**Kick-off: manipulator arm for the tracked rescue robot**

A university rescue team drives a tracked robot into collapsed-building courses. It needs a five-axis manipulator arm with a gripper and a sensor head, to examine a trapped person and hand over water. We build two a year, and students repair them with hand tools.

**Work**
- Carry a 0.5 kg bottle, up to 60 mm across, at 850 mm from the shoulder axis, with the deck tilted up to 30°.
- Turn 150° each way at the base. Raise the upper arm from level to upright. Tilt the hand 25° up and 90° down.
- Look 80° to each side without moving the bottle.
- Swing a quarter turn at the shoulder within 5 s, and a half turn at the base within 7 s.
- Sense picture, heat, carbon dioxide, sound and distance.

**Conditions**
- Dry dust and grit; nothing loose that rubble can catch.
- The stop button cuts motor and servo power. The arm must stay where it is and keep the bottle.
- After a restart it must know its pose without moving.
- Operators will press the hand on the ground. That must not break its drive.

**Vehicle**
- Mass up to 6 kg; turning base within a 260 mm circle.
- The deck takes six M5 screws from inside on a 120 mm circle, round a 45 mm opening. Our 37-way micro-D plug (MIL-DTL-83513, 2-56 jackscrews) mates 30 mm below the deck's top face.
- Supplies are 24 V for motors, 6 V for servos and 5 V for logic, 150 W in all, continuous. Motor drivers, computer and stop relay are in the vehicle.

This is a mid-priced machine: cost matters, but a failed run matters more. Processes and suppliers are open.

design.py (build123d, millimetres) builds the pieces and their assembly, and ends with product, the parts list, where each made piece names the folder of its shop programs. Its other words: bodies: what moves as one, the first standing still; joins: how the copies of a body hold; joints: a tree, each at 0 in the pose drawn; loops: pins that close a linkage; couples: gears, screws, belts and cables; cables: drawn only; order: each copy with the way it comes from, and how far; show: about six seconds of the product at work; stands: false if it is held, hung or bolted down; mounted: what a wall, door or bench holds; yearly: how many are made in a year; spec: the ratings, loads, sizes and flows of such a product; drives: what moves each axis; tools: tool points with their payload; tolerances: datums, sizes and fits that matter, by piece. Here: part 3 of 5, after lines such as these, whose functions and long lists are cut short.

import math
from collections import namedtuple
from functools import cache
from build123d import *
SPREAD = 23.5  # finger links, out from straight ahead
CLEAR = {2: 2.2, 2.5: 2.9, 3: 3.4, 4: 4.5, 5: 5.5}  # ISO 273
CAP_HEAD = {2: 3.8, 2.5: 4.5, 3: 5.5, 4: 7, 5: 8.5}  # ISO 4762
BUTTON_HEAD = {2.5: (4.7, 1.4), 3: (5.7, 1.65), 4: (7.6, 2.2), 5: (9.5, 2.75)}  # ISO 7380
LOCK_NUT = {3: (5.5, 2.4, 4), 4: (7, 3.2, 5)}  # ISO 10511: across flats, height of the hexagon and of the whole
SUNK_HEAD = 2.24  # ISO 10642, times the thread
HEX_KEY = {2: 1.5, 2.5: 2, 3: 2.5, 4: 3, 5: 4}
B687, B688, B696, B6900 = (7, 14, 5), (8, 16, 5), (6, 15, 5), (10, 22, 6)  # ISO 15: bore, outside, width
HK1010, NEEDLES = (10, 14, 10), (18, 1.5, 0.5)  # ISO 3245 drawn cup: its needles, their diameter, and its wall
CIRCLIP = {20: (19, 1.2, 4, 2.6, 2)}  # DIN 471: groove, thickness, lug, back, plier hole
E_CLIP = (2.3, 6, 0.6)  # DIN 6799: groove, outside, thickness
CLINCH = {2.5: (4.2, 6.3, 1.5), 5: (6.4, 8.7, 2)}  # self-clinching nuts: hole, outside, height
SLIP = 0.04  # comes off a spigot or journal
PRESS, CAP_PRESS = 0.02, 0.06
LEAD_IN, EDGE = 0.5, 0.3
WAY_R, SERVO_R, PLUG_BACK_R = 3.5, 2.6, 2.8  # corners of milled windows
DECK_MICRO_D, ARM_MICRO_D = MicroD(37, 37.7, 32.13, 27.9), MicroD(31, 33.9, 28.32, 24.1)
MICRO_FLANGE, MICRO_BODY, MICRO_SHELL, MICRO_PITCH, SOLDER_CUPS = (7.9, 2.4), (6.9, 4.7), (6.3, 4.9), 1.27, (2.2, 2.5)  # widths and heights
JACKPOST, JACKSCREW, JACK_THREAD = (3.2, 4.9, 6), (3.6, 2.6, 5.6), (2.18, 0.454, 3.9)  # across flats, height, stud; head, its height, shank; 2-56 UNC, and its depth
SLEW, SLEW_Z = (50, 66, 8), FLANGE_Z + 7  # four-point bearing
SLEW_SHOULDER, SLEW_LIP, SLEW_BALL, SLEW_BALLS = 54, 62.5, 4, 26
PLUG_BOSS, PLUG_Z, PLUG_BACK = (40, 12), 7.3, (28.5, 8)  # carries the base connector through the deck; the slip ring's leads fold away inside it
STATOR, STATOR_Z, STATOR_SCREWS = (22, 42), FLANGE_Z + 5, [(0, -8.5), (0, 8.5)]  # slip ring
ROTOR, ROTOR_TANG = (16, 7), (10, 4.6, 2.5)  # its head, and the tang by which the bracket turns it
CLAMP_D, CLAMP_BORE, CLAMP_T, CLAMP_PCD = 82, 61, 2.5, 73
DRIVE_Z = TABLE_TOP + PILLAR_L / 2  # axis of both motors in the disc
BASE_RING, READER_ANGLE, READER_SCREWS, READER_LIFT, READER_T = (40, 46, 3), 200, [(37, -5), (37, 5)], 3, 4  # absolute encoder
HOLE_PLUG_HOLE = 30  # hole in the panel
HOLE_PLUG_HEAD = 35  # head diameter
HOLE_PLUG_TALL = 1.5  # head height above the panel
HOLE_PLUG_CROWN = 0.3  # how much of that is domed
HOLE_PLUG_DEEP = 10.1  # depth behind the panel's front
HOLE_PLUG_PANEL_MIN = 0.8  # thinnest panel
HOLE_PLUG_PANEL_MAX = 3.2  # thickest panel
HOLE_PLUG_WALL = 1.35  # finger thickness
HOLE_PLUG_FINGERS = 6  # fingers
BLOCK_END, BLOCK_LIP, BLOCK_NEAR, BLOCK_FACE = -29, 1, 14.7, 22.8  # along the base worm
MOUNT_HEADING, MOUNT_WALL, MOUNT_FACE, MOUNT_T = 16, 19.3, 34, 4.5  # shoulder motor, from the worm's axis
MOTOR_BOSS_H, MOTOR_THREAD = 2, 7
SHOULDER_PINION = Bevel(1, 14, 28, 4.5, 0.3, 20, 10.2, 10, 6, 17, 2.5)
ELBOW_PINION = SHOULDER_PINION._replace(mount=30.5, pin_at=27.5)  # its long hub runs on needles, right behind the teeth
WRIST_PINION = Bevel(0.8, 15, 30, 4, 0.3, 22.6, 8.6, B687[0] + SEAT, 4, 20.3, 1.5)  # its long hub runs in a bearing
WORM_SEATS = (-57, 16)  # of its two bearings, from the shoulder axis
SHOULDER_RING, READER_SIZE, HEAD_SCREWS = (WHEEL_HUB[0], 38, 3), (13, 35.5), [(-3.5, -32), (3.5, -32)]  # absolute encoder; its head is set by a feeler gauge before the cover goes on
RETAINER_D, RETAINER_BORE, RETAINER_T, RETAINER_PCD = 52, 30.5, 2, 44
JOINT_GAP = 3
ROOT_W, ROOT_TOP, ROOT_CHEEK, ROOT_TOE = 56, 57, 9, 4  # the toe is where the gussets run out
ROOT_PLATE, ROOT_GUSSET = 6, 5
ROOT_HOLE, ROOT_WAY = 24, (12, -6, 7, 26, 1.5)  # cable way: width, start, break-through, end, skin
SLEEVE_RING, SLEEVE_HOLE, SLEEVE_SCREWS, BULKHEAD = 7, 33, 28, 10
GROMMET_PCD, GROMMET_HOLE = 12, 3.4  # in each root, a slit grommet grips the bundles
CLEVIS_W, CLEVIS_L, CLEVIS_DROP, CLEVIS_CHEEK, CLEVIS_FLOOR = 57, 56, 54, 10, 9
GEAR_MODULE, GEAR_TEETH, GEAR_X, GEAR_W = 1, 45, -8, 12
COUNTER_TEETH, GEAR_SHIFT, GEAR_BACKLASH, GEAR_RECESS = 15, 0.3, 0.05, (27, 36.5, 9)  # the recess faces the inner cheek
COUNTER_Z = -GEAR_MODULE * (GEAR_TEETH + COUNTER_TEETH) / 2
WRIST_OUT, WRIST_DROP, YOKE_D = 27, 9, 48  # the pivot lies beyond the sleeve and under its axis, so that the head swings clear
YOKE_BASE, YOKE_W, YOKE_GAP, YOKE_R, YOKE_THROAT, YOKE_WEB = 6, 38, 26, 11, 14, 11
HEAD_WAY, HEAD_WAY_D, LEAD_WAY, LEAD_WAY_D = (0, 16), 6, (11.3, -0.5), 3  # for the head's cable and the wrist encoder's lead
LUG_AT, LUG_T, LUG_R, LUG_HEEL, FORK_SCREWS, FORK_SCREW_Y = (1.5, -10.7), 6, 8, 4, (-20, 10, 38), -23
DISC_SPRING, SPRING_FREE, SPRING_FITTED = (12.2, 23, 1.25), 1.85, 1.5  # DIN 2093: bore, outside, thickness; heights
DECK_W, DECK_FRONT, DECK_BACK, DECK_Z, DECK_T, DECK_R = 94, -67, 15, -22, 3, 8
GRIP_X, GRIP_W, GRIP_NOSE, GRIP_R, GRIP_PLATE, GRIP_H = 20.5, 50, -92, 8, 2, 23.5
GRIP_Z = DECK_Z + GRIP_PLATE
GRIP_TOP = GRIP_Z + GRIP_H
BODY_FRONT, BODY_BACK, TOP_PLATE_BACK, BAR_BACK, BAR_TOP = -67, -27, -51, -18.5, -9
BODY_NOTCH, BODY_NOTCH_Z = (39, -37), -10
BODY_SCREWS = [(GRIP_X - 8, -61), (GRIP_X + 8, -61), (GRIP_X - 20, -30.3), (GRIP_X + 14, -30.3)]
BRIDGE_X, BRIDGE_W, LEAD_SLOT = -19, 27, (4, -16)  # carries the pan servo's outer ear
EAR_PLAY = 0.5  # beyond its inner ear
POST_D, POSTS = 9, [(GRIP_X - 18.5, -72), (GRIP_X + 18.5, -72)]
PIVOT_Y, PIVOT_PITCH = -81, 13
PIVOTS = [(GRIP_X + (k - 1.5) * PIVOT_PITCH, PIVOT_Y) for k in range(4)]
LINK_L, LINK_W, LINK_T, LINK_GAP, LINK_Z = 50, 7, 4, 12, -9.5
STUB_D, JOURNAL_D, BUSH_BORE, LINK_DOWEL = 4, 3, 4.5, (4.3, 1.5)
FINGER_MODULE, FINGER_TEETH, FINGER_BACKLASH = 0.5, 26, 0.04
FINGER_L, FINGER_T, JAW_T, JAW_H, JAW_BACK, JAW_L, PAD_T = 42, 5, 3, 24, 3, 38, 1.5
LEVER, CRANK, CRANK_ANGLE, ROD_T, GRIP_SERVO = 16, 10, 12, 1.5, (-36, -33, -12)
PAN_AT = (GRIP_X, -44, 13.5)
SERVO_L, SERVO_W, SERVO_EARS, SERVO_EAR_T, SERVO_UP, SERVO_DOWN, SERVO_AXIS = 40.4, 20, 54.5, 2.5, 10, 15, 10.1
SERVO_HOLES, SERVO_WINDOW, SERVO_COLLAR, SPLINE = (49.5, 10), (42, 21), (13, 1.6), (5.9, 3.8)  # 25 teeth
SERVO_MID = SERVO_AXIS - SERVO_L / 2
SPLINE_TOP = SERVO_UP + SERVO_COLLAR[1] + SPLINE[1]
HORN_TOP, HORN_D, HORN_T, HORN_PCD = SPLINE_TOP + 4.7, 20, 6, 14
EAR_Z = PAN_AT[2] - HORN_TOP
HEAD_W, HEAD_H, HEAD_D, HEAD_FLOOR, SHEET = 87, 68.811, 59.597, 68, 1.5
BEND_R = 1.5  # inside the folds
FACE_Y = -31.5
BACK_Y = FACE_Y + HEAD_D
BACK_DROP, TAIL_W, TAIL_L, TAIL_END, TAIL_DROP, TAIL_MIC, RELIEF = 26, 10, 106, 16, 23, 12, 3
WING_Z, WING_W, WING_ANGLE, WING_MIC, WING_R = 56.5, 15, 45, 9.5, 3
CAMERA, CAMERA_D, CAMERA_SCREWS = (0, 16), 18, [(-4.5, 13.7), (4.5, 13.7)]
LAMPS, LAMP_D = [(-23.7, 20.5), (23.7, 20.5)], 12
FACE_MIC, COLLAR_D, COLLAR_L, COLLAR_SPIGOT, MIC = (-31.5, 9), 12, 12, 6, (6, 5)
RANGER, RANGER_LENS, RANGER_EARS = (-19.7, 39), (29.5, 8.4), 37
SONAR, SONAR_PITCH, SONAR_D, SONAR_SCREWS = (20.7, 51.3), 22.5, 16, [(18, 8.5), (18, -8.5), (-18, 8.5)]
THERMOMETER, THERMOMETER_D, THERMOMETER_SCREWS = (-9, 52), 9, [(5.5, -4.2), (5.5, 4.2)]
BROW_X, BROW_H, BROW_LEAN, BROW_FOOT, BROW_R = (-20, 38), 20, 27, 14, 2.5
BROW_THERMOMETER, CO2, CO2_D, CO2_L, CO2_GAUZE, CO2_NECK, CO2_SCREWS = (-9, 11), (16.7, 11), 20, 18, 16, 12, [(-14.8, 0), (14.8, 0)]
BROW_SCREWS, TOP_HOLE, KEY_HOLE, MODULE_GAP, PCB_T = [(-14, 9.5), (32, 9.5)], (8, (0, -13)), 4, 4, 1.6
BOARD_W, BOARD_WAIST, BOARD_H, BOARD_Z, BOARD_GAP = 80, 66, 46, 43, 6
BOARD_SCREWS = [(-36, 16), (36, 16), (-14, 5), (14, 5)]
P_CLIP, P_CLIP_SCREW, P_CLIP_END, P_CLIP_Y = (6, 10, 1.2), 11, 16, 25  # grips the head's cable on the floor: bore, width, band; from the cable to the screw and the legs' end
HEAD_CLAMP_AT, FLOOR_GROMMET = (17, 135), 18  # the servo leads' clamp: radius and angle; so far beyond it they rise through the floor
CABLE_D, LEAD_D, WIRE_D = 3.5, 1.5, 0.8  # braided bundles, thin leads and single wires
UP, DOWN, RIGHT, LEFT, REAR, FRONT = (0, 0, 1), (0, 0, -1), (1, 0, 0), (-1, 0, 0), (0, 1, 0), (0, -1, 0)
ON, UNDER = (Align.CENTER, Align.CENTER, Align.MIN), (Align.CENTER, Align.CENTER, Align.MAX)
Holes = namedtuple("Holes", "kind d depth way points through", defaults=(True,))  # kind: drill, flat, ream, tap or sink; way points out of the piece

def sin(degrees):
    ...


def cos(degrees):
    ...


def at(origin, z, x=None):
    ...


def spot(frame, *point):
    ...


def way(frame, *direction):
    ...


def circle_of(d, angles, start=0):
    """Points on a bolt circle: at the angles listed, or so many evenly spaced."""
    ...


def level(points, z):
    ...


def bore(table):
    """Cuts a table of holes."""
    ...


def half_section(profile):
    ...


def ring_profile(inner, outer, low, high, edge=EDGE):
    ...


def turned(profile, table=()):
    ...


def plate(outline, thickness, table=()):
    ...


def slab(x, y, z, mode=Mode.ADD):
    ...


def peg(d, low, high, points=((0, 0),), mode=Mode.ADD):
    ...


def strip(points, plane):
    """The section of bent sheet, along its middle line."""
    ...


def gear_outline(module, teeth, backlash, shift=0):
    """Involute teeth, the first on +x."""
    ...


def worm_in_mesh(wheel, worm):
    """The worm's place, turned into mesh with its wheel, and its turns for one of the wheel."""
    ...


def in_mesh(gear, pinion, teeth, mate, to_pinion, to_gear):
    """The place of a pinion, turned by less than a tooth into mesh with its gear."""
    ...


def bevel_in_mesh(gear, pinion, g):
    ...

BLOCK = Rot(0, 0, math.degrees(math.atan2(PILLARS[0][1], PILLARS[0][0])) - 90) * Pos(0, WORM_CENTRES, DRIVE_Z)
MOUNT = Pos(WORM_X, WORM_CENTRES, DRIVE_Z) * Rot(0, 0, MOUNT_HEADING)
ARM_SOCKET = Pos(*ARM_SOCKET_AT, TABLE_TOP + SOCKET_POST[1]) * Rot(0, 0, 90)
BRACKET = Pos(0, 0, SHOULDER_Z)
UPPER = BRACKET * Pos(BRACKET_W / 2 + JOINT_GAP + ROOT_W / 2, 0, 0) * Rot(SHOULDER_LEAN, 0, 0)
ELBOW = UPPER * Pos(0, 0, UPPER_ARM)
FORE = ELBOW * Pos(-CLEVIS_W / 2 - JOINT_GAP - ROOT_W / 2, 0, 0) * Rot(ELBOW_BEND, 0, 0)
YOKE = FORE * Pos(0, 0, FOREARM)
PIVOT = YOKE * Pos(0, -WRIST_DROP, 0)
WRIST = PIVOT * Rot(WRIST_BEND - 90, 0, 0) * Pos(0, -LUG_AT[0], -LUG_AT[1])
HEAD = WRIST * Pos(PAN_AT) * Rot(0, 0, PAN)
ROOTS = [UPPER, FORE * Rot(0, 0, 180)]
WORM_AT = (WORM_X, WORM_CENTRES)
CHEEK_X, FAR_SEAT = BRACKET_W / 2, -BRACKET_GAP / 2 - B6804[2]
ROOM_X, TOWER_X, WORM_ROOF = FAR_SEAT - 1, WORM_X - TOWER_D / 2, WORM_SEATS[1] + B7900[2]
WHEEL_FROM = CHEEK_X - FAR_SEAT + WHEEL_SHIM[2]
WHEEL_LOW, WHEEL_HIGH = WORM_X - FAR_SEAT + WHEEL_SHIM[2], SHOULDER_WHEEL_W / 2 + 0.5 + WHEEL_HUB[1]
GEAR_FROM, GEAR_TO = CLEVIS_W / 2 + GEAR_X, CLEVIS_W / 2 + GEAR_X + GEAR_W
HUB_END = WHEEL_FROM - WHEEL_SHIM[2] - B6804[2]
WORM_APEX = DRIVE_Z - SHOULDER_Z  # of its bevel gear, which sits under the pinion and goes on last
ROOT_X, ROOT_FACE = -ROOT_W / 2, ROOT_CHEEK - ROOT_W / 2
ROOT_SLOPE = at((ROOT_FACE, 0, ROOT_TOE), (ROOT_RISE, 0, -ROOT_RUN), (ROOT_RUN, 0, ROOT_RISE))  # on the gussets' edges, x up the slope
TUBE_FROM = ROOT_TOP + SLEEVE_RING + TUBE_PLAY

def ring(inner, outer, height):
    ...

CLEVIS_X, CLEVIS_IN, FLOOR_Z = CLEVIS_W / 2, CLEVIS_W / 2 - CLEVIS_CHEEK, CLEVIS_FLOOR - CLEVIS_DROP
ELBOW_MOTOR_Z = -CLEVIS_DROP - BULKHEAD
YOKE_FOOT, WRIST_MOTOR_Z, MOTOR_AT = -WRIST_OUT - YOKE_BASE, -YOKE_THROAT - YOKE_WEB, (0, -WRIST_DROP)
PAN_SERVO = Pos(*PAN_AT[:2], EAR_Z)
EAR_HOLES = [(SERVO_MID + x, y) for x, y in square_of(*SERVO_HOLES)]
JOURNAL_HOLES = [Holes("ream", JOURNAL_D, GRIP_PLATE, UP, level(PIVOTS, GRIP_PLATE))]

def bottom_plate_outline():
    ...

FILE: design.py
def make_bottom_plate():
    return plate(bottom_plate_outline(), GRIP_PLATE, JOURNAL_HOLES)


BODY_HOLES = [Holes("tap", 3, 8, DOWN, level(BODY_SCREWS, GRIP_Z), False),
              Holes("tap", 3, 7, UP, level(BODY_SCREWS[:2], GRIP_TOP), False),
              Holes("tap", 3, 7, UP, [spot(PAN_SERVO, *p) for p in EAR_HOLES], False)]


def make_gripper_body():
    left, right, servo = GRIP_X - GRIP_W / 2, GRIP_X + GRIP_W / 2, spot(PAN_SERVO, SERVO_MID, 0)[:2]
    with BuildPart() as body:
        with BuildSketch(Plane.XY.offset(GRIP_Z)) as plan:
            with Locations((GRIP_X, (BODY_FRONT + BODY_BACK) / 2)):
                Rectangle(GRIP_W, BODY_BACK - BODY_FRONT)
            with Locations((BRIDGE_X, PAN_AT[1])):
                Rectangle(GRIP_W, BRIDGE_W, align=(Align.MIN, Align.CENTER))
            fillet(plan.vertices().filter_by(lambda v: abs(v.X - left) < 0.1 and abs(v.Y - PAN_AT[1]) < BRIDGE_W / 2 + 0.1), 3.2)
            with Locations(servo):
                RectangleRounded(*SERVO_WINDOW, SERVO_R, mode=Mode.SUBTRACT)
        extrude(amount=GRIP_H)
        slab((BRIDGE_X, left), (BODY_FRONT, BODY_BACK), (EAR_Z, GRIP_TOP), Mode.SUBTRACT)
        with BuildSketch(Plane.XY.offset(EAR_Z)):
            with Locations(servo):
                RectangleRounded(SERVO_EARS + 2 * EAR_PLAY, SERVO_WINDOW[1], SERVO_R)
        extrude(amount=GRIP_H, mode=Mode.SUBTRACT)
        with BuildSketch(Plane.YZ.offset(BODY_NOTCH[0])):
            with Locations((BODY_NOTCH[1], BODY_NOTCH_Z)):
                RectangleRounded(GRIP_W, GRIP_W, 3.2, align=Align.MIN)
        extrude(amount=right - BODY_NOTCH[0], mode=Mode.SUBTRACT)
        slab((BRIDGE_X, left), (PAN_AT[1] - LEAD_SLOT[0] / 2, PAN_AT[1] + LEAD_SLOT[0] / 2), (LEAD_SLOT[1], EAR_Z), Mode.SUBTRACT)
        bore(BODY_HOLES)
    return body.part


GRIP_POST_PROFILE = [(0, 0), (POST_D, 0, EDGE), (POST_D, GRIP_H, EDGE), (0, GRIP_H)]
GRIP_POST_HOLES = [Holes("tap", 3, 7, UP, [(0, 0, GRIP_H)], False), Holes("tap", 3, 7, DOWN, [(0, 0, 0)], False)]


def make_gripper_post():
    return turned(GRIP_POST_PROFILE, GRIP_POST_HOLES)


LINK_HOLES = [Holes("ream", STUB_D, LINK_T, UP, [(0, 0, LINK_T)]), Holes("drill", JOURNAL_D + 0.1, LINK_T, UP, [(LINK_L, 0, LINK_T)]),
              Holes("drill", LINK_DOWEL[1], LINK_T, UP, [(LINK_DOWEL[0], 0, LINK_T)])]
LEVER_ANGLE = SPREAD - 90
LEVER_HOLES = [*LINK_HOLES[:2], Holes("ream", JOURNAL_D, LINK_T, UP, [(LEVER * cos(LEVER_ANGLE), LEVER * sin(LEVER_ANGLE), LINK_T)])]


def bar_outline(*arms):
    """Round-ended arms from the origin, each (length, angle)."""
    with BuildSketch() as outline:
        for length, angle in arms:
            SlotCenterPoint((length / 2 * cos(angle), length / 2 * sin(angle)), (0, 0), LINK_W)
    return outline.sketch


def link_outline():
    return bar_outline((LINK_L, 0))


def drive_link_outline():
    return bar_outline((LINK_L, 0), (LEVER, LEVER_ANGLE))


def make_finger_link():
    return plate(link_outline(), LINK_T, LINK_HOLES)


def make_drive_link():
    return plate(drive_link_outline(), LINK_T, LEVER_HOLES)


CRANK_PIN, LEVER_PIN = Vector(GRIP_SERVO[0] + CRANK * cos(CRANK_ANGLE), GRIP_SERVO[1] + CRANK * sin(CRANK_ANGLE)), Vector(PIVOTS[0][0] - LEVER, PIVOT_Y)
ROD_L = (LEVER_PIN - CRANK_PIN).length
ROD_Z = LINK_Z + LINK_GAP / 2 + LINK_T + 0.05
ROD_HOLES = [Holes("ream", JOURNAL_D, ROD_T, UP, [(0, 0, ROD_T), (ROD_L, 0, ROD_T)])]
ROD_GRIP = LINK_T + ROD_T + 0.4
ROD_PIN_PROFILE = [(0, -1), (5, -1, EDGE), (5, 0), (JOURNAL_D - SLIP, 0), (JOURNAL_D - SLIP, ROD_GRIP), (E_CLIP[0], ROD_GRIP), (E_CLIP[0], ROD_GRIP + 0.65),
                   (JOURNAL_D - SLIP, ROD_GRIP + 0.65), (JOURNAL_D - SLIP, ROD_GRIP + 1.7, EDGE), (0, ROD_GRIP + 1.7)]


def rod_outline():
    return bar_outline((ROD_L, 0))


def make_push_rod():
    return plate(rod_outline(), ROD_T, ROD_HOLES)


def make_rod_pin():
    return turned(ROD_PIN_PROFILE)


def rocker_profile(d):
    """A pivot of the finger links, about their middle."""
    low, high = GRIP_Z - LINK_Z + 0.1, GRIP_TOP - LINK_Z - 0.1
    return [(0, low - GRIP_PLATE + 0.1), (JOURNAL_D - SLIP, low - GRIP_PLATE + 0.1, EDGE), (JOURNAL_D - SLIP, low), (STUB_D + PRESS, low, 0.2), (STUB_D + PRESS, -LINK_GAP / 2), (d, -LINK_GAP / 2),
            (d, LINK_GAP / 2), (STUB_D + PRESS, LINK_GAP / 2), (STUB_D + PRESS, high, 0.2), (JOURNAL_D - SLIP, high), (JOURNAL_D - SLIP, high + GRIP_PLATE + 0.1, EDGE), (0, high + GRIP_PLATE + 0.1)]


ROCKER_PROFILE, FINGER_GEAR_PROFILE = rocker_profile(LINK_W), rocker_profile(FINGER_MODULE * (FINGER_TEETH + 2))
GEAR_PHASE = 90 / FINGER_TEETH  # a quarter tooth, so that two like gears mesh
FINGER_GEAR_HOLES = [Holes("drill", LINK_DOWEL[1], LINK_GAP, UP, level(circle_of(2 * LINK_DOWEL[0], [-GEAR_PHASE]), LINK_GAP / 2))]
FINGER_BUSH_PROFILE = [(JOURNAL_D + 0.1, -LINK_GAP / 2), (BUSH_BORE - SLIP, -LINK_GAP / 2, 0.2), (BUSH_BORE - SLIP, LINK_GAP / 2, 0.2), (JOURNAL_D + 0.1, LINK_GAP / 2)]
FINGER_HOLES = [Holes("ream", BUSH_BORE, LINK_GAP - 0.4, UP, [(0, 0, LINK_GAP / 2 - 0.2), (PIVOT_PITCH, 0, LINK_GAP / 2 - 0.2)])]


def make_rocker_shaft():
    return turned(ROCKER_PROFILE)


def make_finger_gear():
    with BuildPart() as gear:
        revolve(half_section(ROCKER_PROFILE), Axis.Z)
        extrude(gear_outline(FINGER_MODULE, FINGER_TEETH, FINGER_BACKLASH), amount=LINK_GAP / 2, both=True)
        bore(FINGER_GEAR_HOLES)
    return gear.part


def make_finger_bush():
    return turned(FINGER_BUSH_PROFILE)


def finger_blank():
    r, tip = LINK_W / 2, LINK_W / 2 - FINGER_L
    lean = math.degrees(math.atan2(PIVOT_PITCH, -tip))
    with BuildPart() as finger:
        with BuildSketch():
            with Locations((0, 0), (PIVOT_PITCH, 0), (0, tip)):
                Circle(r)
            Polygon((-r, 0), (-r, tip), (r * cos(lean), tip - r * sin(lean)), (PIVOT_PITCH + r * cos(lean), -r * sin(lean)), (PIVOT_PITCH, r), (0, r), align=None)
        extrude(amount=FINGER_T / 2, both=True)
        peg(LINK_W, 0.2 - LINK_GAP / 2, LINK_GAP / 2 - 0.2, [(0, 0), (PIVOT_PITCH, 0)])
        slab((-2 * JAW_T, -JAW_T), (-JAW_BACK - JAW_L, -JAW_BACK), (-JAW_H / 2, JAW_H / 2))
    return finger.part


def make_finger():
    with BuildPart() as finger:
        add(finger_blank())
        bore(FINGER_HOLES)
    return finger.part


def pad_outline():
    with BuildSketch() as outline:
        RectangleRounded(JAW_L, JAW_H, 0.5)
    return outline.sketch


def make_finger_pad():
    return plate(pad_outline(), PAD_T)


# ================================================================ head
def facing(x, z):
    return at((x, FACE_Y, z), FRONT, RIGHT)


def moved(points, by, turn=1):
    return [(by[0] + turn * x, by[1] + turn * y) for x, y in points]


def face_cutouts():
    """All that is cut from the face, seen from the front."""
    with BuildSketch() as cuts:
        for points, d in (([CAMERA], CAMERA_D), (LAMPS, LAMP_D + 0.2), ([FACE_MIC], COLLAR_SPIGOT), ([THERMOMETER], THERMOMETER_D + 0.4),
                          (moved(circle_of(SONAR_PITCH, 2), SONAR), SONAR_D + 0.5),
                          (moved(CAMERA_SCREWS, CAMERA) + moved(SONAR_SCREWS, SONAR) + moved(THERMOMETER_SCREWS, THERMOMETER), CLEAR[2]),
                          (moved(circle_of(RANGER_EARS, 2), RANGER), CLEAR[2.5])):
            with Locations(*points):
                Circle(d / 2)
        with Locations(RANGER):
            RectangleRounded(RANGER_LENS[0] + 0.6, RANGER_LENS[1] + 0.6, 0.5)
    return cuts.sketch


OUTER_R, TAIL_Y = BEND_R + SHEET, FACE_Y + TAIL_L
WING_L = WING_MIC + WING_W / 2
WINGS = [at((hand * (HEAD_W / 2 + OUTER_R * sin(WING_ANGLE) + WING_MIC * cos(WING_ANGLE)), FACE_Y + OUTER_R * (1 - cos(WING_ANGLE)) + WING_MIC * sin(WING_ANGLE), WING_Z),
            (hand * sin(WING_ANGLE), -cos(WING_ANGLE), 0), (cos(WING_ANGLE), hand * sin(WING_ANGLE), 0)) for hand in (-1, 1)]
TAIL = at((0, TAIL_Y, HEAD_H - TAIL_MIC), REAR, RIGHT)
TAIL_NECK, RELIEF_END = TAIL_Y - OUTER_R - 3, BACK_Y - OUTER_R - 1
BROW = Pos(0, FACE_Y - 0.5, HEAD_H)
BROW_FACE = at((0, 0, 0), (0, -cos(BROW_LEAN), -sin(BROW_LEAN)), RIGHT)
BOARD = at((0, BACK_Y - SHEET - BOARD_GAP, BOARD_Z), FRONT, RIGHT)
HORN_HOLES = Holes("drill", CLEAR[3], SHEET, UP, level(circle_of(HORN_PCD, 4, 45), SHEET))
BROW_HOLES = Holes("drill", CLEAR[2.5], SHEET, UP, level(BROW_SCREWS, SHEET))
BACK_HOLES = Holes("drill", CLEAR[2.5], SHEET, REAR, [(x, BACK_Y, BOARD_Z + y) for x, y in BOARD_SCREWS])
NUT_HOLES = Holes("drill", CLINCH[2.5][0], SHEET, UP, [spot(BROW, *p) for p in BROW_SCREWS])
HORN_WAY = 6.5  # over the horn's screw
HEAD_CLAMP = Rot(0, 0, HEAD_CLAMP_AT[1]) * at((HEAD_CLAMP_AT[0], 0, 0), DOWN, REAR)
FLOOR_HOLES = [Holes("drill", d, SHEET, UP, [(*p[:2], SHEET)]) for d, p in (
    (CLINCH[2.5][0], spot(HEAD_CLAMP, 0, 0)), (TOP_HOLE[0], spot(HEAD_CLAMP, FLOOR_GROMMET, 0)), (CLEAR[4], (P_CLIP_SCREW, P_CLIP_Y)))]


def make_head_frame():
    mid, top = FACE_Y + SHEET / 2, HEAD_H - SHEET / 2
    with BuildPart() as frame:
        extrude(strip([(FACE_Y + HEAD_FLOOR, SHEET / 2), (mid, SHEET / 2), (mid, top), (BACK_Y - SHEET / 2, top), (BACK_Y - SHEET / 2, HEAD_H - BACK_DROP)], Plane.YZ), amount=HEAD_W / 2, both=True)
        slab((-TAIL_W / 2 - RELIEF, TAIL_W / 2 + RELIEF), (RELIEF_END, BACK_Y), (HEAD_H - BACK_DROP, HEAD_H), Mode.SUBTRACT)
        slab((-TAIL_W / 2, TAIL_W / 2), (RELIEF_END, TAIL_NECK), (HEAD_H - SHEET, HEAD_H))
        extrude(strip([(TAIL_NECK, top), (TAIL_Y - SHEET / 2, top), (TAIL_Y - SHEET / 2, HEAD_H - TAIL_DROP)], Plane.YZ), amount=TAIL_END / 2, both=True)
        fillet(frame.edges().filter_by(Axis.Y).filter_by(lambda e: e.center().Y > TAIL_NECK and e.center().Z < HEAD_H - TAIL_DROP + 0.1), WING_R)
        for hand, wing in zip((-1, 1), WINGS):
            knee, tip = HEAD_W / 2 + (BEND_R + SHEET / 2) * math.tan(math.radians(WING_ANGLE / 2)), spot(wing, hand * WING_W / 2, 0, -SHEET / 2)
            extrude(strip([(hand * (HEAD_W / 2 - 1), mid), (hand * knee, mid), tip[:2]], Plane.XY.offset(WING_Z)), amount=WING_W / 2, both=True)
            fillet([e for e in frame.edges() if abs(e.length - SHEET) < 0.01 and math.dist(tuple(e.center())[:2], tip[:2]) < 0.01], WING_R)
        extrude(Plane(facing(0, 0)) * face_cutouts(), amount=-SHEET, mode=Mode.SUBTRACT)
        with Locations(*WINGS, TAIL):
            Cylinder(COLLAR_SPIGOT / 2, SHEET, align=UNDER, mode=Mode.SUBTRACT)
        peg(HORN_WAY, 0, SHEET, mode=Mode.SUBTRACT)
        peg(TOP_HOLE[0], HEAD_H - SHEET, HEAD_H, TOP_HOLE[1:], Mode.SUBTRACT)  # for the brow's leads
        peg(KEY_HOLE, HEAD_H - SHEET, HEAD_H, circle_of(HORN_PCD, 4, 45), Mode.SUBTRACT)  # a key reaches the horn's screws
        bore([HORN_HOLES, BACK_HOLES, NUT_HOLES, *FLOOR_HOLES])
    return frame.part


def brow_cutouts():
    """All that is cut from the brow's upright, seen from the front."""
    with BuildSketch() as cuts:
        with Locations(BROW_THERMOMETER):
            Circle(THERMOMETER_D / 2 + 0.2)
        with Locations(*moved(THERMOMETER_SCREWS, BROW_THERMOMETER, -1), *moved(CO2_SCREWS, CO2)):
            Circle(CLEAR[2] / 2)
        SlotCenterPoint((CO2[0], BROW_H + CO2_NECK), CO2, CO2_NECK + 0.5)
    return cuts.sketch


def make_brow():
    knee = SHEET / 2 * math.tan(math.radians(45 - BROW_LEAN / 2))
    with BuildPart() as brow:
        extrude(strip([(BROW_FOOT, SHEET / 2), (knee, SHEET / 2), spot(BROW_FACE, 0, BROW_H, -SHEET / 2)[1:]], Plane.YZ.offset(BROW_X[0])), amount=BROW_X[1] - BROW_X[0], dir=RIGHT)
        fillet([e for e in brow.edges() if abs(e.length - SHEET) < 0.01 and e.center().Z > BROW_H / 2], BROW_R)
        extrude(Plane(BROW_FACE) * brow_cutouts(), amount=-SHEET, mode=Mode.SUBTRACT)
        bore([BROW_HOLES])
    return brow.part


def make_microphone_collar():
    return turned([(3.5, -SHEET), (COLLAR_SPIGOT - 0.2, -SHEET, EDGE), (COLLAR_SPIGOT - 0.2, 0), (COLLAR_D, 0), (COLLAR_D, COLLAR_L, LEAD_IN),
                   (MIC[0] + 0.2, COLLAR_L, EDGE), (MIC[0] + 0.2, COLLAR_L - MIC[1] - 0.4), (3.5, COLLAR_L - MIC[1] - 0.4)])


BOARD_OUTLINE = [(-BOARD_W / 2, BOARD_H / 2), (-BOARD_W / 2, 0), (-BOARD_WAIST / 2, 0), (-BOARD_WAIST / 2, -BOARD_H / 2),
                 (BOARD_WAIST / 2, -BOARD_H / 2), (BOARD_WAIST / 2, 0), (BOARD_W / 2, 0), (BOARD_W / 2, BOARD_H / 2)]


def board_outline():
    with BuildSketch() as outline:
        Polygon(*BOARD_OUTLINE, align=None)
        fillet(outline.vertices(), 1)
    return outline.sketch


def make_head_board():
    return plate(board_outline(), PCB_T, [Holes("drill", 2.7, PCB_T, UP, level(BOARD_SCREWS, PCB_T))])


# ================================================================ standard parts
def socket_in(d, top, depth):
    with Locations((0, 0, top)):
        for turn in (0, 60, 120):
            Box(d, d * math.tan(math.radians(30)), depth, rotation=(0, 0, turn), align=UNDER, mode=Mode.SUBTRACT)


def screw(head, d, length, key, top):
    with BuildPart() as piece:
        revolve(half_section([(0, -length), (d, -length, 0.12 * d), *head, (0, top)]), Axis.Z)
        socket_in(key, top, 0.4 * d)
    return piece.part


def make_cap_screw(d, length):
    return screw([(d, 0), (CAP_HEAD[d], 0), (CAP_HEAD[d], d, 0.1 * d)], d, length, HEX_KEY[d], d)


def make_countersunk_screw(d, length):
    return screw([(d, (1 - SUNK_HEAD) * d / 2), (SUNK_HEAD * d, 0)], d, length, HEX_KEY[d] * 0.8, 0)


def make_button_screw(d, length):
    wide, high = BUTTON_HEAD[d]
    return screw([(d, 0), (wide, 0), (wide, 0.15 * high), (0.9 * wide, 0.42 * high), (0.72 * wide, 0.74 * high), (0.48 * wide, high)], d, length, HEX_KEY[d] * 0.8, high)


def make_set_screw(d, length):
    return screw([(d, 0)], d, length, d / 2, 0)


def make_hexagon(d, across, height):
    with BuildPart() as piece:
        with BuildSketch():
            RegularPolygon(across / 2, 6, major_radius=False)
            Circle(d / 2, mode=Mode.SUBTRACT)
        extrude(amount=height)
    return piece.part


def make_lock_nut(d):
    flats, hexagon, height = LOCK_NUT[d]
    with BuildPart() as nut:
        add(make_hexagon(d, flats, hexagon))
        revolve(half_section([(d, hexagon), (flats - 0.3, hexagon), (flats - 0.3, height, 0.4), (d, height)]), Axis.Z)
    return nut.part


def make_disc_spring():
    """As fitted; free, it is SPRING_FREE high."""
    inner, outer, thick = DISC_SPRING
    return turned([(inner, 0), (outer, SPRING_FITTED - thick), (outer, SPRING_FITTED), (inner, thick)])


def make_clinch_nut(d):
    """Its knurled collar is drawn at the size of the hole that it bites into."""
    hole, outside, height = CLINCH[d]
    return turned([(d, -0.9), (hole, -0.9), (hole, 0), (outside, 0), (outside, height, 0.2), (d, height)])


def make_dowel(d, length):
    return turned([(0, 0), (d, 0, 0.1 * d), (d, length, 0.1 * d), (0, length)])


def make_spring_pin(d, length):
    # drawn closed up to the size of its hole; free, it is 0.2 to 0.5 larger
    with BuildPart() as pin:
        revolve(half_section([(0.6 * d, -length / 2), (d, -length / 2, 0.1 * d), (d, length / 2, 0.1 * d), (0.6 * d, length / 2)]), Axis.Z)
        slab((-0.06 * d, 0.06 * d), (-d, 0), (-length / 2, length / 2), Mode.SUBTRACT)
    return pin.part


def make_key(key):
    with BuildPart() as piece:
        with BuildSketch():
            Rectangle(key[1], key[0])
        extrude(amount=key[0])
    return piece.part

def make_circlip(d):
    groove, thick, lug, back, hole = CIRCLIP[d]
    across = 0.09 * d + hole
    with BuildPart() as clip:
        with BuildSketch():
            with Locations((0, 0.2 * back)):
                Circle(groove / 2 + 0.8 * back)
            with Locations((-across, -0.3 * groove), (across, -0.3 * groove)):
                Rectangle(2 * hole, groove / 2 + lug, align=(Align.CENTER, Align.MAX))
            Circle(groove / 2 + lug, mode=Mode.INTERSECT)
            Circle(groove / 2, mode=Mode.SUBTRACT)
            Rectangle(0.18 * d, d, align=(Align.CENTER, Align.MAX), mode=Mode.SUBTRACT)
            with Locations(*[(x, -math.sqrt((groove / 2 + lug - hole) ** 2 - across**2)) for x in (-across, across)]):
                Circle(hole / 2, mode=Mode.SUBTRACT)
        extrude(amount=thick)
    return clip.part


def make_e_clip():
    with BuildPart() as clip:
        add(ring(*E_CLIP))
        slab((0, E_CLIP[1]), (-0.42 * E_CLIP[0], 0.42 * E_CLIP[0]), (0, E_CLIP[2]), Mode.SUBTRACT)
    return clip.part


def make_inner_ring(b):
    land = b[0] + (b[1] - b[0]) / 3 - 0.2
    return turned([(b[0], 0, EDGE), (land, 0), (land, b[2]), (b[0], b[2], EDGE)])


def make_outer_ring(b):
    """With its two seals, which lie a little below the faces."""
    seal, land = b[0] + (b[1] - b[0]) / 3 + 0.2, b[1] - (b[1] - b[0]) / 4
    return turned([(seal, 0.2), (land, 0.2), (land, 0), (b[1], 0, EDGE), (b[1], b[2], EDGE), (land, b[2]), (land, b[2] - 0.2), (seal, b[2] - 0.2)])


def angular_race(b, play):
    """Where the rings of an angular contact bearing bear on each other; the outer takes thrust at z = 0, the inner at the other face."""
    # the balls are left out
    middle, rise = (b[0] + b[1]) / 2 + play, b[2] / 2 * math.tan(math.radians(30))
    return [(middle - rise, 0), (middle - rise, b[2] / 4), (middle + rise, 3 * b[2] / 4), (middle + rise, b[2])]


def make_angular_inner_ring(b):
    return turned([(b[0], 0, EDGE), *angular_race(b, -SLIP), (b[0], b[2], EDGE)])


def make_angular_outer_ring(b):
    return turned([(b[1], 0, EDGE), *angular_race(b, SLIP), (b[1], b[2], EDGE)])


def make_needle_cup():
    (shaft, outside, width), (_, needle, wall) = HK1010, NEEDLES
    lip, race = shaft + 0.4 * needle, shaft + 2 * needle
    return turned([(lip, 0), (outside, 0, EDGE), (outside, width, EDGE), (lip, width), (lip, width - wall), (race, width - wall), (race, wall), (lip, wall)])


def make_needles():
    (shaft, _, width), (count, needle, wall) = HK1010, NEEDLES
    with BuildPart() as needles:
        revolve(half_section(ring_profile(shaft + 0.6 * needle, shaft + 1.5 * needle, wall + 0.1, width - wall - 0.1, 0.1)), Axis.Z)  # cage
        peg(needle - PRESS, 2 * wall, width - 2 * wall, circle_of(shaft + needle, count))
    return needles.part


SLEW_PITCH = (SLEW[0] + SLEW[1]) / 2


def slew_ring(inner, outer):
    with BuildPart() as race:
        revolve(half_section(ring_profile(inner, outer, 0, SLEW[2])), Axis.Z)
        with Locations((0, 0, SLEW[2] / 2)):
            Torus(SLEW_PITCH / 2, 0.52 * SLEW_BALL, mode=Mode.SUBTRACT)
    return race.part


def make_slewing_inner_ring():
    return slew_ring(SLEW[0], SLEW_PITCH - 0.6 * SLEW_BALL)


def make_slewing_outer_ring():
    return slew_ring(SLEW_PITCH + 0.6 * SLEW_BALL, SLEW[1])


def make_slewing_balls():
    with BuildPart() as balls:
        with Locations((0, 0, SLEW[2] / 2 - 0.2 * SLEW_BALL)):
            add(ring(SLEW_PITCH - 0.35 * SLEW_BALL, SLEW_PITCH + 0.35 * SLEW_BALL, 0.8 * SLEW_BALL))  # cage
        with Locations((0, 0, SLEW[2] / 2)):
            with PolarLocations(SLEW_PITCH / 2, SLEW_BALLS):
                Sphere(SLEW_BALL / 2)
    return balls.part


# ================================================================ bought units
def make_gearhead(m):
    return turned([(0, -m.gear), (m.d, -m.gear, 0.4), (m.d, 0, 0.4), (m.boss - SLIP, 0), (m.boss - SLIP, MOTOR_BOSS_H, EDGE), (m.shaft + 0.1, MOTOR_BOSS_H), (m.shaft + 0.1, -MOTOR_THREAD), (0, -MOTOR_THREAD)],
                  [Holes("drill", m.screw, MOTOR_THREAD, UP, level(circle_of(m.pcd, 4, 45), 0))])


def make_motor(m):
    """The motor behind its gearhead, with the encoder and its socket; a brake sits between the two."""
    back = -m.gear - m.can
    end = back - m.brake[1]
    with BuildPart() as motor:
        revolve(half_section([(0, -m.gear), (0, back), (m.can_d, back, 0.8), (m.can_d, -m.gear, 0.4)]), Axis.Z)
        if m.brake[1]:
            peg(m.brake[0], end, back)
        peg(0.62 * m.can_d, end - m.tail, end)
        slab((0, 0.45 * m.can_d), (-4, 4), (end - m.tail + 0.5, end - 0.5))
    return motor.part


def make_motor_shaft(m):
    return turned([(0, -MOTOR_THREAD), (m.shaft - PRESS, -MOTOR_THREAD), (m.shaft - PRESS, m.reach, EDGE), (0, m.reach)], [Holes("drill", m.pin, m.shaft, RIGHT, [(m.shaft / 2, 0, m.pin_at)])])


def make_base_reader():
    with BuildPart() as reader:
        slab((BASE_RING[1] / 2 + 0.4, 42), (-8, 8), (0, READER_T))
        peg(CLEAR[2.5], 0, READER_T, READER_SCREWS, Mode.SUBTRACT)
    return reader.part


def make_shoulder_reader():
    with BuildPart() as reader:
        slab((-READER_SIZE[0] / 2, READER_SIZE[0] / 2), (-READER_SIZE[1], -SHOULDER_RING[1] / 2 - 0.4), (0, SHOULDER_RING[2]))
        peg(2.4, 0, SHOULDER_RING[2], HEAD_SCREWS, Mode.SUBTRACT)
    return reader.part


def make_reading_board(size):
    """An encoder's ring-shaped board, with its Hall chip on the magnet's side."""
    with BuildPart() as board:
        add(ring(*size))
        slab((size[0] / 2 + 1, size[0] / 2 + 3.5), (-1.5, 1.5), (size[2], size[2] + 0.4))
    return board.part


def micro_shell(size, inset=0):
    with BuildSketch() as shell:
        Trapezoid(size.body - 2 * inset, MICRO_SHELL[0] - 2 * inset, 80)
        fillet(shell.vertices(), 2.4 - inset)
    return shell.sketch


def micro_body(size):
    """Flange and body of a micro-D, which mates toward +z; z = 0 is the back of its flange."""
    with BuildPart() as body:
        with BuildSketch():
            RectangleRounded(size.flange, MICRO_FLANGE[0], 1)
            with Locations(*circle_of(size.screws, 2)):
                Circle(1.15, mode=Mode.SUBTRACT)
        extrude(amount=MICRO_FLANGE[1])
        with BuildSketch():
            RectangleRounded(size.body, MICRO_BODY[0], 2.5)
        extrude(amount=-MICRO_BODY[1])
    return body.part


def make_micro_socket(size):
    # its contacts are left out, and its solder cups are drawn as one rib
    with BuildPart() as socket:
        add(micro_body(size))
        extrude(Pos(0, 0, MICRO_FLANGE[1]) * (micro_shell(size) - micro_shell(size, 0.7)), amount=MICRO_SHELL[1] - 0.1)
        with Locations((0, 0, -MICRO_BODY[1])):
            Box(MICRO_PITCH * size.ways / 2, *SOLDER_CUPS, align=UNDER)
    return socket.part


def make_arm_plug():
    with BuildPart() as plug:
        add(micro_body(ARM_MICRO_D))
        extrude(Pos(0, 0, MICRO_FLANGE[1]) * micro_shell(ARM_MICRO_D, 0.8), amount=MICRO_SHELL[1] - 0.2)
    return plug.part


def make_jackpost():
    (flats, height, stud), (thread, _, depth) = JACKPOST, JACK_THREAD
    with BuildPart() as post:
        add(make_hexagon(thread, flats, height))
        peg(thread, 0, height - depth)
        peg(2, -stud, 0)
    return post.part


def make_jackscrew():
    (head, high, length), d = JACKSCREW, JACK_THREAD[0]
    return screw([(d, 0), (head, 0), (head, high, 0.2)], d, length, 1.6, high)


def make_hole_plug_plug():
    ball = (HOLE_PLUG_HEAD ** 2 / 4 + HOLE_PLUG_CROWN ** 2) / (2 * HOLE_PLUG_CROWN)
    shank, barb = HOLE_PLUG_HOLE / 2 - 0.05, HOLE_PLUG_HOLE / 2 + 0.2 + HOLE_PLUG_HOLE * 0.01
    with BuildPart() as plug:
        with Locations((0, 0, HOLE_PLUG_TALL / 2)):
            Cylinder(HOLE_PLUG_HEAD / 2, HOLE_PLUG_TALL)
        with Locations((0, 0, HOLE_PLUG_TALL - ball)):
            Sphere(ball, mode=Mode.INTERSECT)  # the head's crown
        with Locations((0, 0, -HOLE_PLUG_DEEP / 2)):
            Cylinder(shank - 0.5, HOLE_PLUG_DEEP)
        with Locations((0, 0, -HOLE_PLUG_PANEL_MIN / 4)):
            Cylinder(shank, HOLE_PLUG_PANEL_MIN / 2)
        with Locations((0, 0, -(HOLE_PLUG_PANEL_MIN / 2 + HOLE_PLUG_PANEL_MAX + 0.6) / 2)):
            Cone(barb, shank, HOLE_PLUG_PANEL_MAX + 0.6 - HOLE_PLUG_PANEL_MIN / 2)  # long ramp: wedges behind thin and thick panels
        with Locations((0, 0, -(HOLE_PLUG_PANEL_MAX + 0.6 + HOLE_PLUG_DEEP) / 2)):
            Cone(shank - 0.5, barb, HOLE_PLUG_DEEP - HOLE_PLUG_PANEL_MAX - 0.6)
        with Locations((0, 0, -HOLE_PLUG_DEEP / 2)):
            Cylinder(shank - HOLE_PLUG_WALL, HOLE_PLUG_DEEP, mode=Mode.SUBTRACT)
        with Locations((0, 0, -HOLE_PLUG_DEEP / 2 - 0.4)):
            with PolarLocations(HOLE_PLUG_HOLE / 2, HOLE_PLUG_FINGERS):
                Box(HOLE_PLUG_HOLE * 0.5, 0.8 + HOLE_PLUG_HOLE * 0.06, HOLE_PLUG_DEEP - 0.8, mode=Mode.SUBTRACT)  # slots between the fingers
    return plug.part


def make_slip_ring_stator():
    d, length = STATOR
    return turned([(0, 0), (d, 0, EDGE), (d, length, EDGE), (8.1, length), (8.1, length - 8), (0, length - 8)], [Holes("drill", 2, 4, DOWN, level(STATOR_SCREWS, 0))])


def make_slip_ring_rotor():
    with BuildPart() as rotor:
        revolve(half_section([(0, -8), (8, -8), (8, 0.2), (ROTOR[0], 0.2), (ROTOR[0], ROTOR[1], EDGE), (0, ROTOR[1])]), Axis.Z)
        with BuildSketch(Plane.XY.offset(ROTOR[1])):
            SlotOverall(*ROTOR_TANG[:2])
        extrude(amount=ROTOR_TANG[2], taper=5)
    return rotor.part


LANES, GROMMET_Z = circle_of(GROMMET_PCD, (180, 60, 300)), (ROOT_TOP - ROOT_PLATE, ROOT_TOP + 2)
CABLE_SLEEVE = (CABLE_D - 0.1, HEAD_WAY_D + 0.2, YOKE_BASE + SLEEVE_RING + 1)


def make_root_grommet():
    # the slit from each hole to the rim is left out
    return turned([(0, GROMMET_Z[0]), (ROOT_HOLE + 0.4, GROMMET_Z[0], LEAD_IN), (ROOT_HOLE + 0.4, GROMMET_Z[1], LEAD_IN), (0, GROMMET_Z[1])],
                  [Holes("drill", GROMMET_HOLE, GROMMET_Z[1] - GROMMET_Z[0], DOWN, level(LANES, GROMMET_Z[0]))])


def make_cable_sleeve():
    with BuildPart() as sleeve:
        add(ring(*CABLE_SLEEVE))
        slab((-0.1, 0.1), (0, CABLE_SLEEVE[1]), (0, CABLE_SLEEVE[2]), Mode.SUBTRACT)  # slit, to go round the finished cable
    return sleeve.part


P_CLIP_AXIS, P_CLIP_LEGS = P_CLIP[0] / 2 + P_CLIP[2], 2 * P_CLIP[2]


def make_p_clip():
    """Drawn shut, with its legs on each other."""
    hole, width, band = P_CLIP
    with BuildPart() as clip:
        with BuildSketch(Plane.XZ) as section:
            with Locations((0, P_CLIP_AXIS)):
                Circle(hole / 2 + band)
            Rectangle(P_CLIP_END, P_CLIP_LEGS, align=Align.MIN)
            fillet(section.vertices().filter_by(lambda v: abs(v.Y - P_CLIP_LEGS) < 0.1 and v.X < hole), 1)
            with Locations((0, P_CLIP_AXIS)):
                Circle(hole / 2, mode=Mode.SUBTRACT)
        extrude(amount=width / 2, both=True)
        fillet(clip.edges().filter_by(Axis.Z).group_by(Axis.X)[-1], 0.4 * width)
        peg(CLEAR[4], 0, P_CLIP_LEGS, [(P_CLIP_SCREW, 0)], Mode.SUBTRACT)
    return clip.part


SERVO_LEAD = (SERVO_MID - SERVO_L / 2, 0, 8 - SERVO_DOWN)


def make_servo_case():
    with BuildPart() as case:
        with BuildSketch(Plane.XY.offset(-SERVO_DOWN)):
            with Locations((SERVO_MID, 0)):
                RectangleRounded(SERVO_L, SERVO_W, 1)
        extrude(amount=SERVO_UP + SERVO_DOWN)
        with BuildSketch():
            with Locations((SERVO_MID, 0)):
                RectangleRounded(SERVO_EARS, SERVO_W, 1.6)
            with Locations(*EAR_HOLES):
                Circle(CLEAR[3] / 2, mode=Mode.SUBTRACT)
        extrude(amount=SERVO_EAR_T)
        peg(SERVO_COLLAR[0], SERVO_UP, SERVO_UP + SERVO_COLLAR[1])
        peg(SPLINE[0] + 0.1, SERVO_UP - 4, SPLINE_TOP, mode=Mode.SUBTRACT)
    return case.part


def splined(d, low, high, mode=Mode.ADD):
    with BuildSketch(Plane.XY.offset(low)) as teeth:
        Polygon(*[((d - 0.5 * (k % 2)) / 2 * cos(7.2 * k), (d - 0.5 * (k % 2)) / 2 * sin(7.2 * k)) for k in range(50)], align=None)
    extrude(teeth.sketch, amount=high - low, mode=mode)


def make_servo_output():
    with BuildPart() as output:
        peg(SPLINE[0], SERVO_UP - 4, SPLINE_TOP - SPLINE[1])
        splined(SPLINE[0], SPLINE_TOP - SPLINE[1], SPLINE_TOP)
        peg(3, SPLINE_TOP - 6, SPLINE_TOP, mode=Mode.SUBTRACT)
    return output.part


def horn_hub(top):
    peg(9, SPLINE_TOP - SPLINE[1] + 0.5, top)
    splined(SPLINE[0] + 0.02, SPLINE_TOP - SPLINE[1], SPLINE_TOP, Mode.SUBTRACT)
    peg(3.2, SPLINE_TOP, top, mode=Mode.SUBTRACT)


def make_round_horn():
    with BuildPart() as horn:
        peg(HORN_D, HORN_TOP - HORN_T, HORN_TOP)
        horn_hub(HORN_TOP)
        peg(3, HORN_TOP - HORN_T, HORN_TOP, circle_of(HORN_PCD, 4, 45), Mode.SUBTRACT)
    return horn.part


ARM_Z = ROD_Z + ROD_T + 0.05 - GRIP_SERVO[2]


def make_arm_horn():
    with BuildPart() as horn:
        extrude(Pos(0, 0, ARM_Z) * bar_outline((CRANK, 0)), amount=LINK_T)
        horn_hub(ARM_Z + LINK_T)
        peg(JOURNAL_D, ARM_Z, ARM_Z + LINK_T, [(CRANK, 0)], Mode.SUBTRACT)
    return horn.part


# Sensors have z = 0 on the front of the sheet that carries them, and look along z.
MODULE_Z = -SHEET - MODULE_GAP
MODULE_BACK = MODULE_Z - PCB_T - 3


def module_board(x, y, screws, plug):
    with BuildPart() as board:
        slab(x, y, (MODULE_Z - PCB_T, MODULE_Z))
        peg(3.6, MODULE_Z, -SHEET, screws)
        peg(2, MODULE_Z, -SHEET, screws, Mode.SUBTRACT)
        slab((plug[0] - 3, plug[0] + 3), (plug[1] - 1.5, plug[1] + 1.5), (MODULE_BACK, MODULE_Z))
    return board.part


def can(d, length, window, low=MODULE_Z):
    return [(0, low), (d, low), (d, length, EDGE), (window, length), (window, length - 0.8), (0, length - 0.8)]


CAMERA_BACK = -11


def make_camera():
    with BuildPart() as camera:
        slab((-12, 12), (-12, 16), (CAMERA_BACK, -SHEET))
        revolve(half_section([(0, -SHEET), (CAMERA_D - 0.4, -SHEET), (CAMERA_D - 0.4, 0), (15, 0), (15, 2.5, LEAD_IN), (9, 2.5), (8, 1), (0, 1)]), Axis.Z)
        peg(2, -SHEET - 5, -SHEET, CAMERA_SCREWS, Mode.SUBTRACT)
    return camera.part


def make_camera_lens():
    return turned([(0, 1), (7.9, 1), (7.9, 1.4), (5, 1.9), (0, 2.1)])


def make_lamp():
    with BuildPart() as lamp:
        with Locations((0, 0, 1)):
            Sphere(LAMP_D / 2, 0, 90, align=ON)
        peg(LAMP_D, -SHEET, 1)
        peg(LAMP_D + 2, -SHEET - 1.5, -SHEET)
        peg(0.6, -7, -SHEET, circle_of(2.54, 2))
    return lamp.part


RANGER_BACK = -SHEET - BOARD_GAP - 1.5


def make_infrared_ranger():
    (w, h), front = RANGER_LENS, RANGER_BACK + 13.5
    with BuildPart() as ranger:
        slab((-w / 2, w / 2), (-6.5, 6.5), (RANGER_BACK, RANGER_BACK + 6.3))
        slab((-w / 2, w / 2), (-h / 2, h / 2), (RANGER_BACK, front))
        with BuildSketch(Plane.XY.offset(RANGER_BACK)):
            SlotCenterToCenter(RANGER_EARS, 7)
            with Locations(*circle_of(RANGER_EARS, 2)):
                Circle(CLEAR[2.5] / 2, mode=Mode.SUBTRACT)
        extrude(amount=1.5)
        slab((-w / 2 + 1, -4), (-3, 3), (front - 0.5, front), Mode.SUBTRACT)
        slab((-2, w / 2 - 1), (-3, 3), (front - 0.5, front), Mode.SUBTRACT)
    return ranger.part


def make_sonar_board():
    return module_board((-19.9, 21.5), (-10.4, 10.5), SONAR_SCREWS, (0, -6))


def make_sonar_can():
    return turned(can(SONAR_D, 6.5, SONAR_D - 1.6))


def make_sonar_mesh():
    return turned([(0, 5.7), (SONAR_D - 1.7, 5.7), (SONAR_D - 1.7, 6.3), (0, 6.3)])


def make_thermometer_board():
    return module_board((-5.5, 7.5), (-6.2, 6.2), THERMOMETER_SCREWS, (0, 0))


def make_thermometer_can():
    return turned(can(THERMOMETER_D, 8, 4))


def make_co2_board():
    with BuildPart() as board:
        add(module_board((-18, 25), (-9.5, 11), CO2_SCREWS, (-8, 2)))
        peg(2.5, MODULE_Z - 8, MODULE_Z, [(18.5, 9)])  # test pin
    return board.part


def make_co2_cell():
    return turned([(0, MODULE_Z), (CO2_NECK, MODULE_Z), (CO2_NECK, 0.1), *can(CO2_D, CO2_L, CO2_GAUZE, 0.1)[1:]])


def make_co2_gauze():
    return turned([(0, CO2_L - 0.8), (CO2_GAUZE - 0.1, CO2_L - 0.8), (CO2_GAUZE - 0.1, CO2_L - 0.2), (0, CO2_L - 0.2)])


def make_grommet():
    d = TOP_HOLE[0]
    return turned([(d - 3, -2 * SHEET, EDGE), (d + 3, -2 * SHEET, LEAD_IN), (d + 3, -SHEET), (d, -SHEET), (d, 0), (d + 3, 0), (d + 3, SHEET, LEAD_IN), (d - 3, SHEET, EDGE)])


def make_microphone():
    with BuildPart() as capsule:
        revolve(half_section([(0, 0), (MIC[0], 0, 0.15), (MIC[0], MIC[1], 0.25), (0, MIC[1])]), Axis.Z)
        peg(4.4, MIC[1], MIC[1] + 0.2)
        peg(1.1, -0.2, 0, circle_of(2.2, 2))
    return capsule.part


# ================================================================ places
SHOULDER_SHAFT, ELBOW_SHAFT = SHAFTS = [root * at((ROOT_X - JOINT_GAP, 0, 0), LEFT, UP) for root in ROOTS]
LINKS = [UPPER, FORE]
SLOPES = [root * ROOT_SLOPE for root in ROOTS]
SLEEVES, TUBES = [[link * Pos(0, 0, z) for link in LINKS] for z in (ROOT_TOP, TUBE_FROM)]
BASE_CONNECTOR, ARM_PLUG = at((0, 0, PLUG_Z), DOWN, RIGHT), ARM_SOCKET * at((0, 0, 2 * MICRO_FLANGE[1] + JACKPOST[1]), DOWN, LEFT)
JACKPOSTS = [socket * Pos(*p, MICRO_FLANGE[1]) for socket, size in ((BASE_CONNECTOR, DECK_MICRO_D), (ARM_SOCKET, ARM_MICRO_D)) for p in circle_of(size.screws, 2)]
BASE_WHEEL, CLAMP = Pos(0, 0, DRIVE_Z), Pos(0, 0, SLEW_Z - CLAMP_T)
BASE_WORM, BASE_RATIO = worm_in_mesh(BASE_WHEEL, BLOCK * at((0, 0, 0), RIGHT, UP))
BASE_DRIVE, THRUST = BLOCK * at((BLOCK_FACE, 0, 0), LEFT, UP) * Rot(0, 0, 45), BLOCK * at((BLOCK_END, 0, 0), LEFT, UP)
SHOULDER_WHEEL = SHOULDER_SHAFT * Pos(0, 0, WHEEL_FROM - WHEEL_LOW)
SHOULDER_WORM, SHOULDER_RATIO = worm_in_mesh(SHOULDER_WHEEL, BRACKET * Pos(*WORM_AT, 0))
WORM_BEARINGS = [SHOULDER_WORM * Pos(0, 0, WORM_SEATS[0]), SHOULDER_WORM * at((0, 0, WORM_ROOF), DOWN)]  # face to face
WORM_BEVEL = SHOULDER_WORM * Pos(0, 0, WORM_APEX)
SHOULDER_INPUT = bevel_in_mesh(WORM_BEVEL, MOUNT * at((0, 0, 0), LEFT, FRONT), SHOULDER_PINION)
SHOULDER_DRIVE = MOUNT * at((MOUNT_FACE, 0, 0), LEFT, FRONT)
RETAINERS = [BRACKET * at((CHEEK_X - RETAINER_T, 0, 0), RIGHT, UP), ELBOW * at((RETAINER_T - CLEVIS_X, 0, 0), LEFT, UP)]
JOINT_BEARINGS = [SHOULDER_SHAFT * Pos(0, 0, HUB_END), ELBOW_SHAFT * Pos(0, 0, RETAINER_T)]
ELBOW_SLEEVE, ELBOW_DRIVE = ELBOW * at((0, 0, -CLEVIS_DROP), DOWN, RIGHT), ELBOW * Pos(0, 0, ELBOW_MOTOR_Z)
ELBOW_GEAR = ELBOW_SHAFT * Pos(0, 0, GEAR_FROM)
COUNTER_TURN = -3 * 360 / COUNTER_TEETH  # by whole teeth, until the pinion's pin stands in line with the bulkhead's hole
COUNTER = in_mesh(ELBOW_GEAR, ELBOW * at((0, 0, COUNTER_Z), RIGHT, REAR) * Rot(0, 0, COUNTER_TURN), COUNTER_TEETH, GEAR_TEETH, way(ELBOW, *DOWN), way(ELBOW, *UP))
COUNTER_BEVEL = COUNTER * at((0, 0, 0), DOWN, RIGHT)
ELBOW_INPUT = bevel_in_mesh(COUNTER_BEVEL, ELBOW * Pos(0, 0, COUNTER_Z) * Rot(0, 0, 90), ELBOW_PINION)
CUP = ELBOW * at((0, 0, 0), RIGHT, DOWN)
WRIST_SLEEVE, WRIST_DRIVE = YOKE * at((0, 0, -WRIST_OUT), DOWN, RIGHT), PIVOT * Pos(0, 0, WRIST_MOTOR_Z)
WRIST_SHAFT = WRIST * at((0, *LUG_AT), RIGHT, UP)
WRIST_INPUT = bevel_in_mesh(WRIST_SHAFT, PIVOT * Rot(0, 0, 90), WRIST_PINION)
WRIST_BEARINGS = [WRIST_SHAFT * Pos(0, 0, z) for z in (-YOKE_W / 2, YOKE_W / 2 - B688[2])]
DECK, CRANK_HORN = WRIST * Pos(0, 0, DECK_Z - DECK_T), WRIST * Pos(GRIP_SERVO) * Rot(0, 0, CRANK_ANGLE)
PAN_HORN = HEAD * Pos(0, 0, -HORN_TOP)
ROD = WRIST * at((CRANK_PIN.X, CRANK_PIN.Y, ROD_Z), UP, LEVER_PIN - CRANK_PIN)
ROD_PINS = [ROD * at((0, 0, ROD_T + 0.05 + LINK_T), DOWN), ROD * at((ROD_L, 0, ROD_T), DOWN)]
ROCKERS = [WRIST * Pos(*pivot, LINK_Z) * Rot(0, 0, 270 + hand * SPREAD) for pivot, hand in zip(PIVOTS, (-1, -1, 1, 1))]
KNUCKLES = [rocker * Pos(LINK_L, 0, 0) for rocker in ROCKERS]
